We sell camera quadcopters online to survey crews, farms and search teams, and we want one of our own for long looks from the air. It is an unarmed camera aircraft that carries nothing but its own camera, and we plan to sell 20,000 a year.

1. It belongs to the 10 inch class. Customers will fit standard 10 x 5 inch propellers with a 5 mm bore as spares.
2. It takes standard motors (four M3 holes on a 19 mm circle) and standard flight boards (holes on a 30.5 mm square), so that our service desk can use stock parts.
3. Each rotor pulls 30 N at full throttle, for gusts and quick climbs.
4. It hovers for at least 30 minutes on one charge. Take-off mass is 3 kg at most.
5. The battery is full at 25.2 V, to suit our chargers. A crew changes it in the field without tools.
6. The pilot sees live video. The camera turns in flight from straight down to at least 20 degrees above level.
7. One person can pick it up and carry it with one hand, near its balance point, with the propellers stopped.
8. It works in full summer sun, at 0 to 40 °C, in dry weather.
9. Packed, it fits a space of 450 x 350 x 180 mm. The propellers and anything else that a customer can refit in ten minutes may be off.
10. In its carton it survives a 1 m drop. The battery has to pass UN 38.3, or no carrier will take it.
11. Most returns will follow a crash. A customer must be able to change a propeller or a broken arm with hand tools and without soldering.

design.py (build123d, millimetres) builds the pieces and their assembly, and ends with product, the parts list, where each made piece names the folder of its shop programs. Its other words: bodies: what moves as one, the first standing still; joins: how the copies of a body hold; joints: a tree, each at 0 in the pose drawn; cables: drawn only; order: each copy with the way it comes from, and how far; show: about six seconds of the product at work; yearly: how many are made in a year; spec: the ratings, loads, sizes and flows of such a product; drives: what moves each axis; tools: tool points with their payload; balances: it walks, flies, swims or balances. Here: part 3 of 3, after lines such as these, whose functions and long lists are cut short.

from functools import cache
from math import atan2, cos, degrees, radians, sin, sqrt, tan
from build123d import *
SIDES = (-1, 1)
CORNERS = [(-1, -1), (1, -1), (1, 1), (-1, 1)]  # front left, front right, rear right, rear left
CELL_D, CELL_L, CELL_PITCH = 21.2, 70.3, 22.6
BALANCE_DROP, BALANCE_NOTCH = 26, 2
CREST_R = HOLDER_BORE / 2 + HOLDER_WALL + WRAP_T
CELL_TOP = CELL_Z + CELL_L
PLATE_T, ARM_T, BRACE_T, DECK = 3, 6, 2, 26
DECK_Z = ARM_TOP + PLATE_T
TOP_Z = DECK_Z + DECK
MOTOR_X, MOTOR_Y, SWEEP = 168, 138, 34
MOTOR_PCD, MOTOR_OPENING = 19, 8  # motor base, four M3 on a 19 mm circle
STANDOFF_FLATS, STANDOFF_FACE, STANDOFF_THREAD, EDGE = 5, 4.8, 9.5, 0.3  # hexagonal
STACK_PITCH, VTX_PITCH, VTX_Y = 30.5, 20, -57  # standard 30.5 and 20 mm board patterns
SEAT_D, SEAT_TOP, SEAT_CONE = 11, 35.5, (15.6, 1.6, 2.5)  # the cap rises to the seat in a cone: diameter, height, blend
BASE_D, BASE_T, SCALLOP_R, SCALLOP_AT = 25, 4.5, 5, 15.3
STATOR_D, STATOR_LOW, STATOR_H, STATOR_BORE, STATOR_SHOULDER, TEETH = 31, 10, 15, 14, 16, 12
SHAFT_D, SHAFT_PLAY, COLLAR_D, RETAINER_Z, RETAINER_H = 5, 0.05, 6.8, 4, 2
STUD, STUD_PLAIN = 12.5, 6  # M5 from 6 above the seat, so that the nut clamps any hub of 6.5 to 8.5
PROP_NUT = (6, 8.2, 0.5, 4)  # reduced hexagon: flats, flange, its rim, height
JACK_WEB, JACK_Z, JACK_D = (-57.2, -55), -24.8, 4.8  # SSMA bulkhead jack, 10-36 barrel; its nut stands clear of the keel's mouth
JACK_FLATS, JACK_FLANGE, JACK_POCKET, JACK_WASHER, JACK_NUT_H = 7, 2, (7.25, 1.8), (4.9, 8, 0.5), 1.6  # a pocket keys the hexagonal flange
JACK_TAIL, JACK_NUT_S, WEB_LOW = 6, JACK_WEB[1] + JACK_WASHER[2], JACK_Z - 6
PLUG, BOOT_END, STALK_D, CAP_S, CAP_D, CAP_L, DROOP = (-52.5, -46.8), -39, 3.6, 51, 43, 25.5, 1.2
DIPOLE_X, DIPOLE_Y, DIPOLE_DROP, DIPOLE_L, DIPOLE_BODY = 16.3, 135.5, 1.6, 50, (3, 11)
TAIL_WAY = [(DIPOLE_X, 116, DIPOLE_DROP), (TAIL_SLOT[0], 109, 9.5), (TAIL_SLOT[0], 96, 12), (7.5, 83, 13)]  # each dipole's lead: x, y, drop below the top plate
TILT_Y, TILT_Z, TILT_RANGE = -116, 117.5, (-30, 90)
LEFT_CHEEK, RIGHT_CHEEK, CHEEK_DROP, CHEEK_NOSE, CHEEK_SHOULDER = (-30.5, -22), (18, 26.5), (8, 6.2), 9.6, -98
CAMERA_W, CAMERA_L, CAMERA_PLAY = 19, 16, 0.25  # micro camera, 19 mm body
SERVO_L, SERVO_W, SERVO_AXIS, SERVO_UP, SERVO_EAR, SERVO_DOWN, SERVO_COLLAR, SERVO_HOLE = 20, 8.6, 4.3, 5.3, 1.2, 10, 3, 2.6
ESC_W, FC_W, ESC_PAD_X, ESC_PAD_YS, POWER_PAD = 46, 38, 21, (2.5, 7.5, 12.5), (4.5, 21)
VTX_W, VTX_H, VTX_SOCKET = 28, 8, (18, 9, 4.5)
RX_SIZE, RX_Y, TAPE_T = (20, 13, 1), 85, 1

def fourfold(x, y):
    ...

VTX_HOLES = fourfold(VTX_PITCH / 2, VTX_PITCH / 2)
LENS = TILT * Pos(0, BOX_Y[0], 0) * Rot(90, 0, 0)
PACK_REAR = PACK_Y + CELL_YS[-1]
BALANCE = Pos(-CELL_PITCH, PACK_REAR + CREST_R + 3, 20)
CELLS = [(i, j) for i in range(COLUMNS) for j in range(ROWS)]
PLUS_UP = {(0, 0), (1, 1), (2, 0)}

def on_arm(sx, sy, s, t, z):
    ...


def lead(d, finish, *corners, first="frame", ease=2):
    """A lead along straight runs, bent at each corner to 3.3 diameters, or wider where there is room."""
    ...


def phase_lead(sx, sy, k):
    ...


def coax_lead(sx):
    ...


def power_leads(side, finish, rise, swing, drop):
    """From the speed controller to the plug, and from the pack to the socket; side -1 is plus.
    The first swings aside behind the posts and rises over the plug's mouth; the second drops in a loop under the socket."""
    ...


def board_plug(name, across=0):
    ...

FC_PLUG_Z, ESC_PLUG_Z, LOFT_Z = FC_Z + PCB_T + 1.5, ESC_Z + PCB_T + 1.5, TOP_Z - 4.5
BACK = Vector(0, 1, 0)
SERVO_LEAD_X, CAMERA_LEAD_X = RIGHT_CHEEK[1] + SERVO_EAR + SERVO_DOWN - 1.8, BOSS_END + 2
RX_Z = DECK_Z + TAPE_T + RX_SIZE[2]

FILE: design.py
def servo_lead(k):
    """One of three cores: over the servo, along the cheek and round the nose post."""
    x, y, plug = SERVO_LEAD_X + 0.8 * k, TILT_Y - SERVO_AXIS, board_plug("J2", k)
    return lead(0.7, "grey plastic", (x, y + 1, TILT_Z), (x, y - 3.5, TILT_Z), (x, y - 3.5, TILT_Z + 5.5), (x, y + 6, TILT_Z + 5.5), (RIGHT_CHEEK[1] + 2 + 0.8 * k, -96, TILT_Z + 5.5),
                (RIGHT_CHEEK[1] + 2 + 0.8 * k, -75 + k, plug.Z), (plug.X, -75 + k, plug.Z), plug)


# Supply rails
#   Pack, 21.6 V nominal and 25.2 V full, 15 Ah, 120 A steady and 180 A for 10 s: two 10 AWG leads and the XT90 plug (90 A steady) to the speed controller, with 1000 uF across its pads.
#     Hovering takes about 18 A. Four rotors at the rated 0.3 N m turn at 10,800 rpm and take 74 A; at the peak 0.5 N m and 14,000 rpm they take 160 A (47 A a motor).
#     The flight controller measures volts and amps, holds the pack to 90 A, and lets 160 A pass for 5 s, which warms leads and contacts by about 25 K. It warns at 3.2 V a cell.
#     As on other multirotors there is no fuse or cut-off, which would stop all four rotors in flight.
#     The pack is charged off the aircraft, through its balance plug; the seven balance cores are drawn as one
#     Each pack lead is soldered along 12 mm of its tab and potted in the terminal block before the strips are welded to the cells.
#   Pack voltage, 2 A: eight-way harness to the flight controller, which also takes the four motor signals and telemetry.
#   9 V, 2 A, from the flight controller: video transmitter, nose board and camera.
#   5 V, 2 A, from the flight controller: receiver.   5 V, 0.5 A, from the nose board's converter: tilt servo.
# Drives and sensors
#   Each rotor: one 50 A channel of the speed controller, three 18 AWG phase leads. Position is sensed from the windings; there is no brake or encoder.
#   Tilt servo: pulse from the flight controller, through J1 and J2 of the nose board.
#   Camera: three cores and a screen in one sleeve, threaded through the hollow pivot before their plug goes on, to J3; video on to the flight controller and the transmitter, then a coaxial lead to each mushroom antenna.
#   Receiver: serial lead to the flight controller, a coaxial lead to each dipole. Gyroscope and barometer are on the flight controller.
#   Stop: the pilot's disarm switch, loss of the link, or a lean of 10 degrees before lift-off stops all four motors; pulling the XT90 plug isolates the pack.
cables = [
    *[phase_lead(sx, sy, k) for sx, sy in CORNERS for k in (-1, 0, 1)],
    *[coax_lead(sx) for sx in SIDES],
    *power_leads(-1, "#e02828 plastic", 13.5, 53, 45),
    *power_leads(1, "black plastic", 16, 61, 51),
    lead(3, "white plastic", (-CELL_PITCH / 2, PACK_REAR + 5.5, CELL_TOP - BALANCE_DROP), (-CELL_PITCH / 2, PACK_REAR + 24, CELL_TOP - BALANCE_DROP), (-CELL_PITCH, PACK_REAR + CREST_R + 5, 30),
         (BALANCE * Pos(0, 2, 0)).position),
    *[lead(0.9, "black plastic" if k else "red plastic", (k - 3.5, 0.4 - ESC_W / 2, ESC_PLUG_Z), (k - 3.5, -27, ESC_PLUG_Z), (k - 3.5, -27, FC_PLUG_Z), (k - 3.5, -FC_W / 2, FC_PLUG_Z)) for k in range(8)],
    *[lead(0.9, "grey plastic", (k - 4.5, -6.1, FC_PLUG_Z), (k - 4.5, -9, FC_PLUG_Z), (k - 4.1, -14, LOFT_Z - 1), (k - 3, -45, LOFT_Z - 1), board_plug("J1", 2 - k) + BACK * 6, board_plug("J1", 2 - k)) for k in range(5)],
    *[lead(0.9, finish, (x, -6.1, FC_PLUG_Z), (x, -9, FC_PLUG_Z), (x + bow, -15, LOFT_Z - 1), (x, -31, LOFT_Z - 1), (x, -39, DECK_Z + VTX_H + 1), (x, VTX_Y + VTX_W / 2 - 0.9, DECK_Z + VTX_H + 1))
      for x, bow, finish in ((3, -1.5, "orange plastic"), (4, -0.8, "blue plastic"), (5, 0, "red plastic"), (6, 0, "black plastic"))],
    *[lead(0.9, finish, (k - 1.5, FC_W / 2, FC_PLUG_Z), (k - 1.5, 23, FC_PLUG_Z), (k - 1.5, 31, LOFT_Z + 1), (k - 1.5, RX_Y - 5, LOFT_Z + 1), (k - 1.5, RX_Y - 5, RX_Z))
      for k, finish in enumerate(("black plastic", "red plastic", "grey plastic", "grey plastic"))],
    *[lead(1.1, "grey plastic", (sx * DIPOLE_X, DIPOLE_Y - 1.5, TOP_Z - DIPOLE_DROP), *[(sx * x, y, TOP_Z - drop) for x, y, drop in TAIL_WAY], (sx * 7.5, RX_Y - 2, RX_Z + 2)) for sx in SIDES],
    *[servo_lead(k) for k in (-1, 0, 1)],
    lead(1.6, "black plastic", (-CAMERA_W / 2 - 1.5, TILT_Y, TILT_Z), (CAMERA_LEAD_X, TILT_Y, TILT_Z), (CAMERA_LEAD_X, TILT_Y + 12, TILT_Z - 1), (CAMERA_LEAD_X + 4, -71, TILT_Z - 8),
         board_plug("J3") + BACK * 7, board_plug("J3"), first="camera", ease=1.1),
]


# ======== Product


def copies(name, *numbers):
    return [f"{name}-{n}" for n in numbers]


def first(name, count):
    return copies(name, *range(1, count + 1))


def block(name, k, count):
    """The k-th lot of count copies."""
    return copies(name, *range((k - 1) * count + 1, k * count + 1))


def made(folder, material, finish, **more):
    return {"folder": folder, "material": material, "finish": finish, **more}


def bought(name, material, finish, grams, **more):
    return {"bought": name, "material": material, "finish": finish, "grams": grams, **more}


def thread(male, d, pitch, z0, z1, x=0, y=0):
    return {"male": male, "d": d, "pitch": pitch, "from": [x, y, z0], "to": [x, y, z1]}


def put(names, way=None, travel=30, **more):
    return {"put": [names] if isinstance(names, str) else names, **({"from": list(way), "travel": travel} if way else {}), **more}


def cell_copies(columns, halves):
    return [f"Cell-{n}" for n, (i, j) in enumerate(CELLS, 1) if i in columns and j // 3 in halves]


ABOVE, BELOW, AHEAD, BEHIND, LEFT, RIGHT = (0, 0, 1), (0, 0, -1), (0, -1, 0), (0, 1, 0), (-1, 0, 0), (1, 0, 0)
ROTORS = ["front left rotor", "front right rotor", "rear right rotor", "rear left rotor"]
PROPELLERS = ["Clockwise propeller-1", "Anticlockwise propeller-1", "Clockwise propeller-2", "Anticlockwise propeller-2"]
WEDGES = ["Left wedge-1", "Right wedge-1", "Rear wedge-1", "Rear wedge-2"]
LEAD_TIES = [block("Lead tie", 1, 4), block("Lead tie", 2, 4), copies("Lead tie", 9, 10, 11), copies("Lead tie", 12, 13, 14)]
OUTWARD = [(sx * cos(radians(SWEEP)), sy * sin(radians(SWEEP)), 0) for sx, sy in CORNERS]

WELDS = {"Link plate-1": cell_copies((0, 1), (0,)), "Link plate-2": cell_copies((0, 1), (1,)), "Link strip-1": cell_copies((2,), (0, 1)), "Link plate-3": cell_copies((1, 2), (0,)),
         "Link strip-2": cell_copies((0,), (0, 1)), "Terminal strip-1": cell_copies((1,), (1,)), "Terminal strip-2": cell_copies((2,), (1,))}
MOTOR_FIXED, MOTOR_TURNING = ["Motor base", "Stator core", "Stator winding"], ["Shaft", "Bell cap", "Flux ring"]
ANTENNA_PARTS = ["Antenna plug", "Antenna boot", "Antenna stalk", "Antenna cap", "Antenna element"]
FRAME, CHARCOAL = ("aluminium 7075-T6", "dark grey anodised"), "#303032 plastic"
MOTOR_NAME = "brushless outrunner motor 3115, 900 KV, 25.2 V, 58 A, shaft M5, toothed propeller seat, balanced"
ANTENNA, SERVO_NAME = "mushroom antenna, SSMA plug", "hobby servo sub-micro 6 g, 5 V, metal gears, 0.12 N m"
ESC_NAME, FC_NAME = "4-in-1 speed controller 50 A, 25.2 V, with grommets", "flight controller 30.5 mm, 5 V and 9 V regulators, with grommets"
CAMERA_NAME, TILT_BEARING, XT90_NAME = "micro video camera 19 mm, 5 to 24 V, 1 W", "ball bearing MR106ZZ 6 x 10 x 3", "XT90 connector pair with sheaths, 90 A steady"
SSMA_PITCH = 25.4 / 36


def post_steps(k, screw):
    """A standoff is screwed on as soon as it stands."""
    return [put(f"Standoff-{k}", ABOVE), put(screw, BELOW)]


product = {
    "name": "Camera quadcopter, 10 inch",
    "yearly": 20000,
    "balances": True,
    "pieces": {
        "Middle plate": made("middle_plate", *FRAME),
        "Bottom plate": made("bottom_plate", *FRAME),
        "Arm": made("arm", *FRAME),
        "Top plate": made("top_plate", *FRAME),
        "Pack plate": made("pack_plate", *FRAME),
        "Brace": made("brace", *FRAME),
        "Pack pad": made("pack_pad", "foam", "black foam"),
        "Top tray": made("top_tray", "ASA", CHARCOAL),
        "Left wedge": made("left_wedge", "PA6", CHARCOAL),
        "Right wedge": made("right_wedge", "PA6", CHARCOAL),
        "Rear wedge": made("rear_wedge", "PA6", CHARCOAL),
        "Tail holder": made("tail_holder", "PA6", CHARCOAL),
        "Camera fork": made("camera_fork", "PA6-GF30", CHARCOAL),
        "Camera box": made("camera_box", "ASA", CHARCOAL),
        "Face plate": made("face_plate", "ASA", CHARCOAL),
        "Cell holder": made("cell_holder", "PC-ABS V0", "black plastic"),
        "Terminal block": made("terminal_block", "PC-ABS V0", "black plastic"),
        "Standoff": bought("hexagon standoff M3 x 26, female-female, 5 across flats, aluminium", "aluminium", "black anodised", 1.1, threads=[thread(False, 3, 0.5, 0, STANDOFF_THREAD), thread(False, 3, 0.5, DECK, DECK - STANDOFF_THREAD)]),
        "Pivot sleeve": made("pivot_sleeve", "brass C360", "brass"),
        "Clockwise propeller": made("propeller_cw", "PA6-GF30", "#77777a plastic"),
        "Anticlockwise propeller": made("propeller_ccw", "PA6-GF30", "#77777a plastic"),
        "Link plate": made("link_plate", "copper", "copper"),
        "Link strip": made("link_strip", "copper", "copper"),
        "Terminal strip": made("terminal_strip", "copper", "copper"),
        "End sheet": made("end_sheet", "card", "dark green card"),
        "Nose board": made("nose_board", "FR4", "green plastic"),
        "Press nut": {"bought": "CLINCH M3"},
        "Root dowel": {"bought": "ISO2338 2.5x12", "finish": "stainless steel"},
        "Brace screw": {"bought": "ISO7380 M3x14", "finish": "stainless steel"},
        "Brace nut": {"bought": "ISO10511 M3"},
        "Foot screw": {"bought": "TAPPING 2.9x13"},
        "Front root screw": {"bought": "ISO7380 M3x20", "finish": "stainless steel"},
        "Rear root screw": {"bought": "ISO7380 M3x14", "finish": "stainless steel"},
        "Outer root screw": {"bought": "ISO7380 M3x25", "finish": "stainless steel"},
        "Post screw": {"bought": "ISO7380 M3x10", "finish": "stainless steel"},
        "Top screw": {"bought": "ISO7380 M3x10", "finish": "stainless steel"},
        "Tray screw": {"bought": "ISO7380 M3x14", "finish": "stainless steel"},
        "Motor screw": {"bought": "ISO7380 M3x10", "finish": "stainless steel"},
        "Stack screw": {"bought": "ISO7380 M3x25", "finish": "stainless steel"},
        "Transmitter screw": {"bought": "ISO7045 M2x6"},
        "Face screw": {"bought": "TAPPING 2.2x9.5", "finish": "brass"},
        "Servo screw": {"bought": "TAPPING 2.2x6.5"},
        "Board screw": {"bought": "TAPPING 2.2x6.5"},
        "Stack nut": {"bought": "ISO4032 M3"},
        "Stack lock nut": {"bought": "ISO10511 M3"},
        "Propeller nut": bought("all-metal serrated flange lock nut M5, reduced hexagon 6 across flats", "steel, class 10", "zinc steel", 0.5, threads=[thread(False, SHAFT_D, 0.8, 0, PROP_NUT[3])]),
        "Spacer": bought("aluminium round spacer M3 x 9, plain, outside 6", "aluminium", "plain aluminium", 0.5),
        "Tilt bearing outer": bought(TILT_BEARING, "bearing steel", "steel", 0.5),
        "Tilt bearing inner": bought(TILT_BEARING, "bearing steel", "steel", 0.25),
        "Motor base": bought(MOTOR_NAME, "aluminium 7075", "dark grey anodised", 16, threads=[thread(False, 3, 0.5, 0, BASE_T, x, y) for x, y in fourfold(*[MOTOR_PCD / sqrt(8)] * 2)]),
        "Stator core": bought(MOTOR_NAME, "silicon steel", "blackened steel", 32),  # a stack of laminations, drawn solid
        "Stator winding": bought(MOTOR_NAME, "copper", "copper", 16),
        "Shaft": bought(MOTOR_NAME, "stainless steel", "stainless steel", 7.5, threads=[thread(True, SHAFT_D, 0.8, SEAT_TOP + STUD_PLAIN, SEAT_TOP + STUD)]),
        "Bell cap": bought(MOTOR_NAME, "aluminium 7075", "dark grey anodised", 6.5),
        "Flux ring": bought(MOTOR_NAME, "steel and neodymium", "blackened steel", 36),
        "Wedge tie": bought("cable tie 3.6 x 140, nylon, 180 N", "pa66", "black plastic", 0.4, flexible=True),
        "Lead tie": bought("cable tie 2.5 x 100, nylon, 80 N", "pa66", "black plastic", 0.2, flexible=True),
        "Relief tie": bought("cable tie 2.5 x 100, nylon, 80 N", "pa66", "black plastic", 0.2, flexible=True),
        "Pack strap": bought("releasable cable tie 7.6 x 370, nylon, 540 N", "pa66", "black plastic", 4, flexible=True),
        "Lead sleeve": bought("heat-shrink sleeve 8 mm, 14 long", "polyolefin", "dark grey plastic", 0.1, flexible=True),
        "Pivot liner": bought("silicone sleeving 2.5 x 3.5, a bush for the lead", "silicone", "black plastic", 0.08),
        "Antenna jack": bought("SSMA bulkhead jack, hexagonal flange", "brass", "gold", 1.8, threads=[thread(True, JACK_D, SSMA_PITCH, JACK_WEB[1] - 1, PLUG[0] + 3.5)]),
        "Jack washer": bought("SSMA panel washer 4.9 x 8 x 0.5", "brass", "gold", 0.13),
        "Jack nut": bought("SSMA panel nut 10-36", "brass", "gold", 0.2, threads=[thread(False, JACK_D, SSMA_PITCH, JACK_NUT_S, JACK_NUT_S + JACK_NUT_H)]),
        "Antenna plug": bought(ANTENNA, "brass", "gold", 0.8, threads=[thread(False, JACK_D, SSMA_PITCH, PLUG[0], PLUG[0] + 3.5)]),
        "Antenna boot": bought(ANTENNA, "polyolefin", "black plastic", 0.3),
        "Antenna stalk": bought(ANTENNA, "semi-rigid copper coaxial cable", "#20b4f0 plastic", 4.5),
        "Antenna cap": bought(ANTENNA, "ABS", "#2c2c2e plastic", 6.5),
        "Antenna element": bought(ANTENNA, "copper", "copper", 2),
        "Dipole": bought("T dipole antenna with U.FL lead", "copper wire in plastic", "black plastic", 1.2),
        "Dipole tape": bought("self-adhesive cloth tape, 4.5 wide", "fabric", "#161616 plastic", 0.05, flexible=True),
        "Camera": bought(CAMERA_NAME, "plastic and glass", "#6a6a6c plastic", 9),
        "Camera lens": bought(CAMERA_NAME, "glass", "#050505 plastic", 0.012),
        "Servo case": bought(SERVO_NAME, "pa6, glass-filled", "black plastic", 5.6),
        "Servo output": bought(SERVO_NAME, "brass", "brass", 0.6),
        "Servo horn": bought("single-arm horn for a 3.9 mm spline", "pom", "white plastic", 0.2),
        "Speed controller": bought(ESC_NAME, "FR4", "black plastic", 16),
        "Lower grommet": bought(ESC_NAME, "silicone", "#d9a441 plastic", 0.15),
        "Flight controller": bought(FC_NAME, "FR4", "#1d2a3a plastic", 10),
        "Upper grommet": bought(FC_NAME, "silicone", "#6fd6d0 plastic", 0.15),
        "Capacitor": bought("electrolytic capacitor 1000 uF 35 V, low ESR, 10 x 25", "aluminium", "black plastic", 3.5),
        "Video transmitter": bought("video transmitter in a finned case, 20 mm pattern, 9 V", "aluminium", "plain aluminium", 14, threads=[thread(False, 2, 0.4, 0, 4, x, y) for x, y in VTX_HOLES]),
        "Receiver": bought("radio-control receiver, two antennas, 5 V", "FR4", "green plastic", 2),
        "Receiver tape": bought("double-sided foam tape 1 mm", "foam", "grey foam", 0.1),
        "Camera pad": bought("self-adhesive foam strip 8 x 8", "foam", "black foam", 0.08),
        "Power plug": bought(XT90_NAME, "pa66", "#f5c21b plastic", 7.5),
        "Power socket": bought(XT90_NAME, "pa66", "#f5c21b plastic", 7.5),
        "Cell": bought("lithium-ion cell 21700, 3.6 V, 5 Ah, 40 A steady, 60 A for 10 s", "nickel-plated steel", "#8a8f96 plastic", 70),
        "Cell ring": bought("adhesive insulating ring for a 21700, fish paper", "card", "dark green card", 0.08),
        "Potting": bought("flame-retardant epoxy potting compound", "epoxy", "black plastic", 2.5),
        "Pack wrap": bought("heat-shrink film 0.4 mm", "PVC", "#161616 plastic", 27, flexible=True),
        "Balance plug": bought("JST XH plug, 7 pins", "pa66", "white plastic", 0.6),
    },
    "bodies": {
        "frame": ["Middle plate-1"],
        **{name: [PROPELLERS[k - 1], *(f"{n}-{k}" for n in (*MOTOR_TURNING, "Propeller nut"))] for k, name in enumerate(ROTORS, 1)},
        "camera": ["Camera box-1", "Face plate-1", "Camera-1", "Camera lens-1", "Pivot sleeve-1", "Pivot liner-1", "Tilt bearing inner-1", "Servo output-1", "Servo horn-1", "Camera pad-1", *first("Face screw", 4)],
    },
    "joins": [
        *[[n, "Middle plate-1", "press"] for n in first("Press nut", 6) + first("Root dowel", 8)],
        # Machine screws without a lock nut have medium thread locker. The four that clamp the tray take a grade made for plastics instead, and 0.15 N m.
        *[[n, "Pack plate-1", "glue"] for n in first("Spacer", 4)],  # keeps them on the plate until the screws are in
        *[j for k in range(1, 5) for j in (
            *([n, held, "tie"] for n in block("Wedge tie", k, 2) for held in (WEDGES[k - 1], f"Arm-{k}")),
            *([n, f"Arm-{k}", "tie"] for n in LEAD_TIES[k - 1]))],
        *[[n, "Tail holder-1", "glue"] for n in first("Dipole", 2)],  # hot-melt
        ["Dipole tape-1", "Tail holder-1", "glue"],
        ["Tilt bearing outer-1", "Camera fork-1", "glue"], ["Pivot sleeve-1", "Camera box-1", "press"], ["Pivot liner-1", "Pivot sleeve-1", "press"],
        ["Tilt bearing inner-1", "Pivot sleeve-1", "press"],  # pressed up to the flange before the sleeve goes in
        ["Servo horn-1", "Servo output-1", "press"],  # pushed on a spline whose teeth are not drawn
        ["Servo horn-1", "Camera box-1", "glue"], ["Camera pad-1", "Camera box-1", "glue"],
        ["Capacitor-1", "Speed controller-1", "solder"], ["Relief tie-1", "Capacitor-1", "tie"], ["Receiver tape-1", "Middle plate-1", "glue"], ["Receiver-1", "Receiver tape-1", "glue"],
        ["Pack pad-1", "Pack plate-1", "glue"], ["Terminal block-1", "Cell holder-2", "glue"],
        *[[f"Potting-{k}", held, "glue"] for k in (1, 2) for held in ("Terminal block-1", f"Terminal strip-{k}")],
        *[[f"Cell ring-{n}", f"Cell-{n}", "glue"] for n in range(1, len(CELLS) + 1)],
        *[[strip, n, "weld"] for strip, cells in WELDS.items() for n in cells],  # laser spot welds
        *[[f"End sheet-{k}", f"Cell holder-{k}", "glue"] for k in (1, 2)],
        *[[n, held, "tie"] for n in first("Pack strap", 3) for held in ("Pack plate-1", "Pack wrap-1")],
    ],
    "joints": [
        *[{"name": name, "type": "hinge", "on": "frame", "moves": name, "at": list(on_arm(*c, 0, 0, STATOR_LOW)), "axis": [0, 0, 1]} for name, c in zip(ROTORS, CORNERS)],
        {"name": "camera tilt", "type": "hinge", "on": "frame", "moves": "camera", "at": [0, TILT_Y, TILT_Z], "axis": [1, 0, 0], "range": list(TILT_RANGE)},
    ],
    "drives": [
        *[{"joint": name, "by": [f"Stator core-{k}", f"Flux ring-{k}"], "rated": 0.3, "peak": 0.5, "speed": 14000 * 6, "brake": False} for k, name in enumerate(ROTORS, 1)],
        {"joint": "camera tilt", "by": ["Servo case-1", "Servo output-1"], "rated": 0.04, "peak": 0.12, "speed": 600, "brake": False},
    ],
    "tools": [{"on": "Camera box-1", "at": list(LENS.position), "payload_kg": 0.01}],  # the tilt mount's own load, one micro camera; the airframe has no fixing for another
    "cables": cables,
    "order": [
        put("Middle plate-1"), put(first("Press nut", 6), ABOVE, 10), put(first("Root dowel", 8), BELOW, 15),
        put(first("Stack screw", 4), BELOW), put(first("Stack nut", 4), ABOVE),
        *[step for k in range(3, 9) for step in post_steps(k, f"Post screw-{k - 2}")],
        *[put(f"Arm-{k}", BELOW, 15) for k in range(1, 5)], put("Bottom plate-1", BELOW, 15),  # the plate lies upside down, and the dowels hold each piece in place
        put(first("Rear root screw", 2), BELOW), *[step for k in (1, 2) for step in post_steps(k, f"Front root screw-{k}")],
        put("Capacitor-1", ABOVE), put(["Speed controller-1", *first("Lower grommet", 4)], ABOVE), put(["Flight controller-1", *first("Upper grommet", 4)], ABOVE), put(first("Stack lock nut", 4), ABOVE, 15),
        put("Relief tie-1", in_place="tied"),
        put("Video transmitter-1", ABOVE), put(first("Transmitter screw", 4), BELOW, 25),
        {"group": "pack seat", "steps": [put("Pack plate-1"), put(first("Spacer", 4), ABOVE, 15), put("Pack pad-1", BELOW, 10)]}, put("@pack seat", BELOW, 15), put(first("Outer root screw", 4), BELOW),
        put(first("Brace screw", 8), ABOVE, 20), *[step for k in (1, 2) for step in (put(f"Brace-{k}", BELOW), put(block("Brace nut", k, 4), BELOW, 15))],
        *[step for k in range(1, 5) for step in (put([f"{n}-{k}" for n in MOTOR_FIXED + MOTOR_TURNING], ABOVE), put(block("Motor screw", k, 4), BELOW, 15))],
        put(first("Lead sleeve", 4), in_place="threaded"),
        put("Receiver tape-1", ABOVE), put("Receiver-1", ABOVE),
        {"group": "camera unit", "steps": [
            put("Camera fork-1"), put("Nose board-1", BEHIND, 15), put(first("Board screw", 2), BEHIND, 15),
            {"group": "pivot", "steps": [put("Pivot sleeve-1"), put(["Tilt bearing outer-1", "Tilt bearing inner-1"], RIGHT, 20)]},
            {"group": "camera head", "steps": [put("Camera box-1"), put("Servo horn-1", RIGHT, 10), put("Camera pad-1", AHEAD), put(["Camera-1", "Camera lens-1"], AHEAD), put("Face plate-1", AHEAD, 10), put(first("Face screw", 4), AHEAD, 15)]},
            put("@camera head", AHEAD), put("@pivot", LEFT), put("Pivot liner-1", LEFT), put(["Servo case-1", "Servo output-1"], RIGHT, 20), put(first("Servo screw", 2), RIGHT, 20)]},
        put("@camera unit", ABOVE, 35), put(first("Foot screw", 2), BELOW, 20),
        put("Tail holder-1", ABOVE, 35), put("Foot screw-3", BELOW, 20), put(first("Dipole", 2), BEHIND, 10), put("Dipole tape-1", in_place="wound"),
        put("Top plate-1", ABOVE, 20), put(first("Top screw", 4), ABOVE, 15), put("Top tray-1", ABOVE, 15), put(first("Tray screw", 4), ABOVE, 20),
        *[step for k in (1, 2) for step in (
            {"group": f"wedge {k}", "steps": [put(WEDGES[k - 1]), put(f"Antenna jack-{k}", [-v for v in OUTWARD[k - 1]], 50), *(put(f"{n}-{k}", OUTWARD[k - 1], 30) for n in ("Jack washer", "Jack nut"))]}, put(f"@wedge {k}", BELOW, 20))],
        put(WEDGES[2:], BELOW, 20), put(first("Wedge tie", 8), in_place="tied"), put(first("Lead tie", 14), in_place="tied"),
        *[put([f"{n}-{k}" for n in ANTENNA_PARTS], OUTWARD[k - 1], 20) for k in (1, 2)],
        {"group": "pack", "steps": [
            *[{"group": f"cell {n}", "steps": [put(f"Cell-{n}"), put(f"Cell ring-{n}", ABOVE if (i, j // 3) in PLUS_UP else BELOW, 10)]} for n, (i, j) in enumerate(CELLS, 1)],
            put("Cell holder-1"), *[put(f"@cell {n}", ABOVE, 25) for n in range(1, len(CELLS) + 1)], put("Cell holder-2", ABOVE, 25),
            put(list(WELDS)[:3], BELOW, 10), put(list(WELDS)[3:5], ABOVE, 10),
            {"group": "terminals", "steps": [put("Terminal block-1"), put(first("Terminal strip", 2), BEHIND, 80), put(first("Potting", 2), in_place="poured")]}, put("@terminals", ABOVE, 35),
            put("End sheet-1", BELOW, 10), put("End sheet-2", ABOVE, 10),
            put("Pack wrap-1", in_place="wound")]},  # slid over and shrunk
        put("@pack", BELOW), put(first("Pack strap", 3), in_place="tied"),
        put("Balance plug-1", BEHIND, 10),  # it comes with the pack, on its lead
        put(PROPELLERS, ABOVE, 20), put(first("Propeller nut", 4), ABOVE, 10),
        put(["Power plug-1", "Power socket-1"], BEHIND, 20),  # each half is soldered to its leads earlier; they are plugged together last
    ],
    "show": [
        {"move": {name: way * 360 for name, way in zip(ROTORS, (-1, 1, -1, 1))}, "seconds": 1.2},
        *[{"move": {**{name: way * turn for name, way in zip(ROTORS, (-1, 1, -1, 1))}, "camera tilt": tilt}, "seconds": 1.6, "steady": True}
          for turn, tilt in ((1800, TILT_RANGE[1]), (3240, TILT_RANGE[0]), (4680, 0))],
    ],
    "spec": {
        "grams": 2500,
        "volts": 25.2,
        "loads": [{"on": "Motor base-1", "newtons": 30, "way": [0, 0, 1]}],  # one rotor at full throttle
        "mates": [["Middle plate-1", "holes 30.5"], ["Arm-1", "PCD 19"]],
    },
}
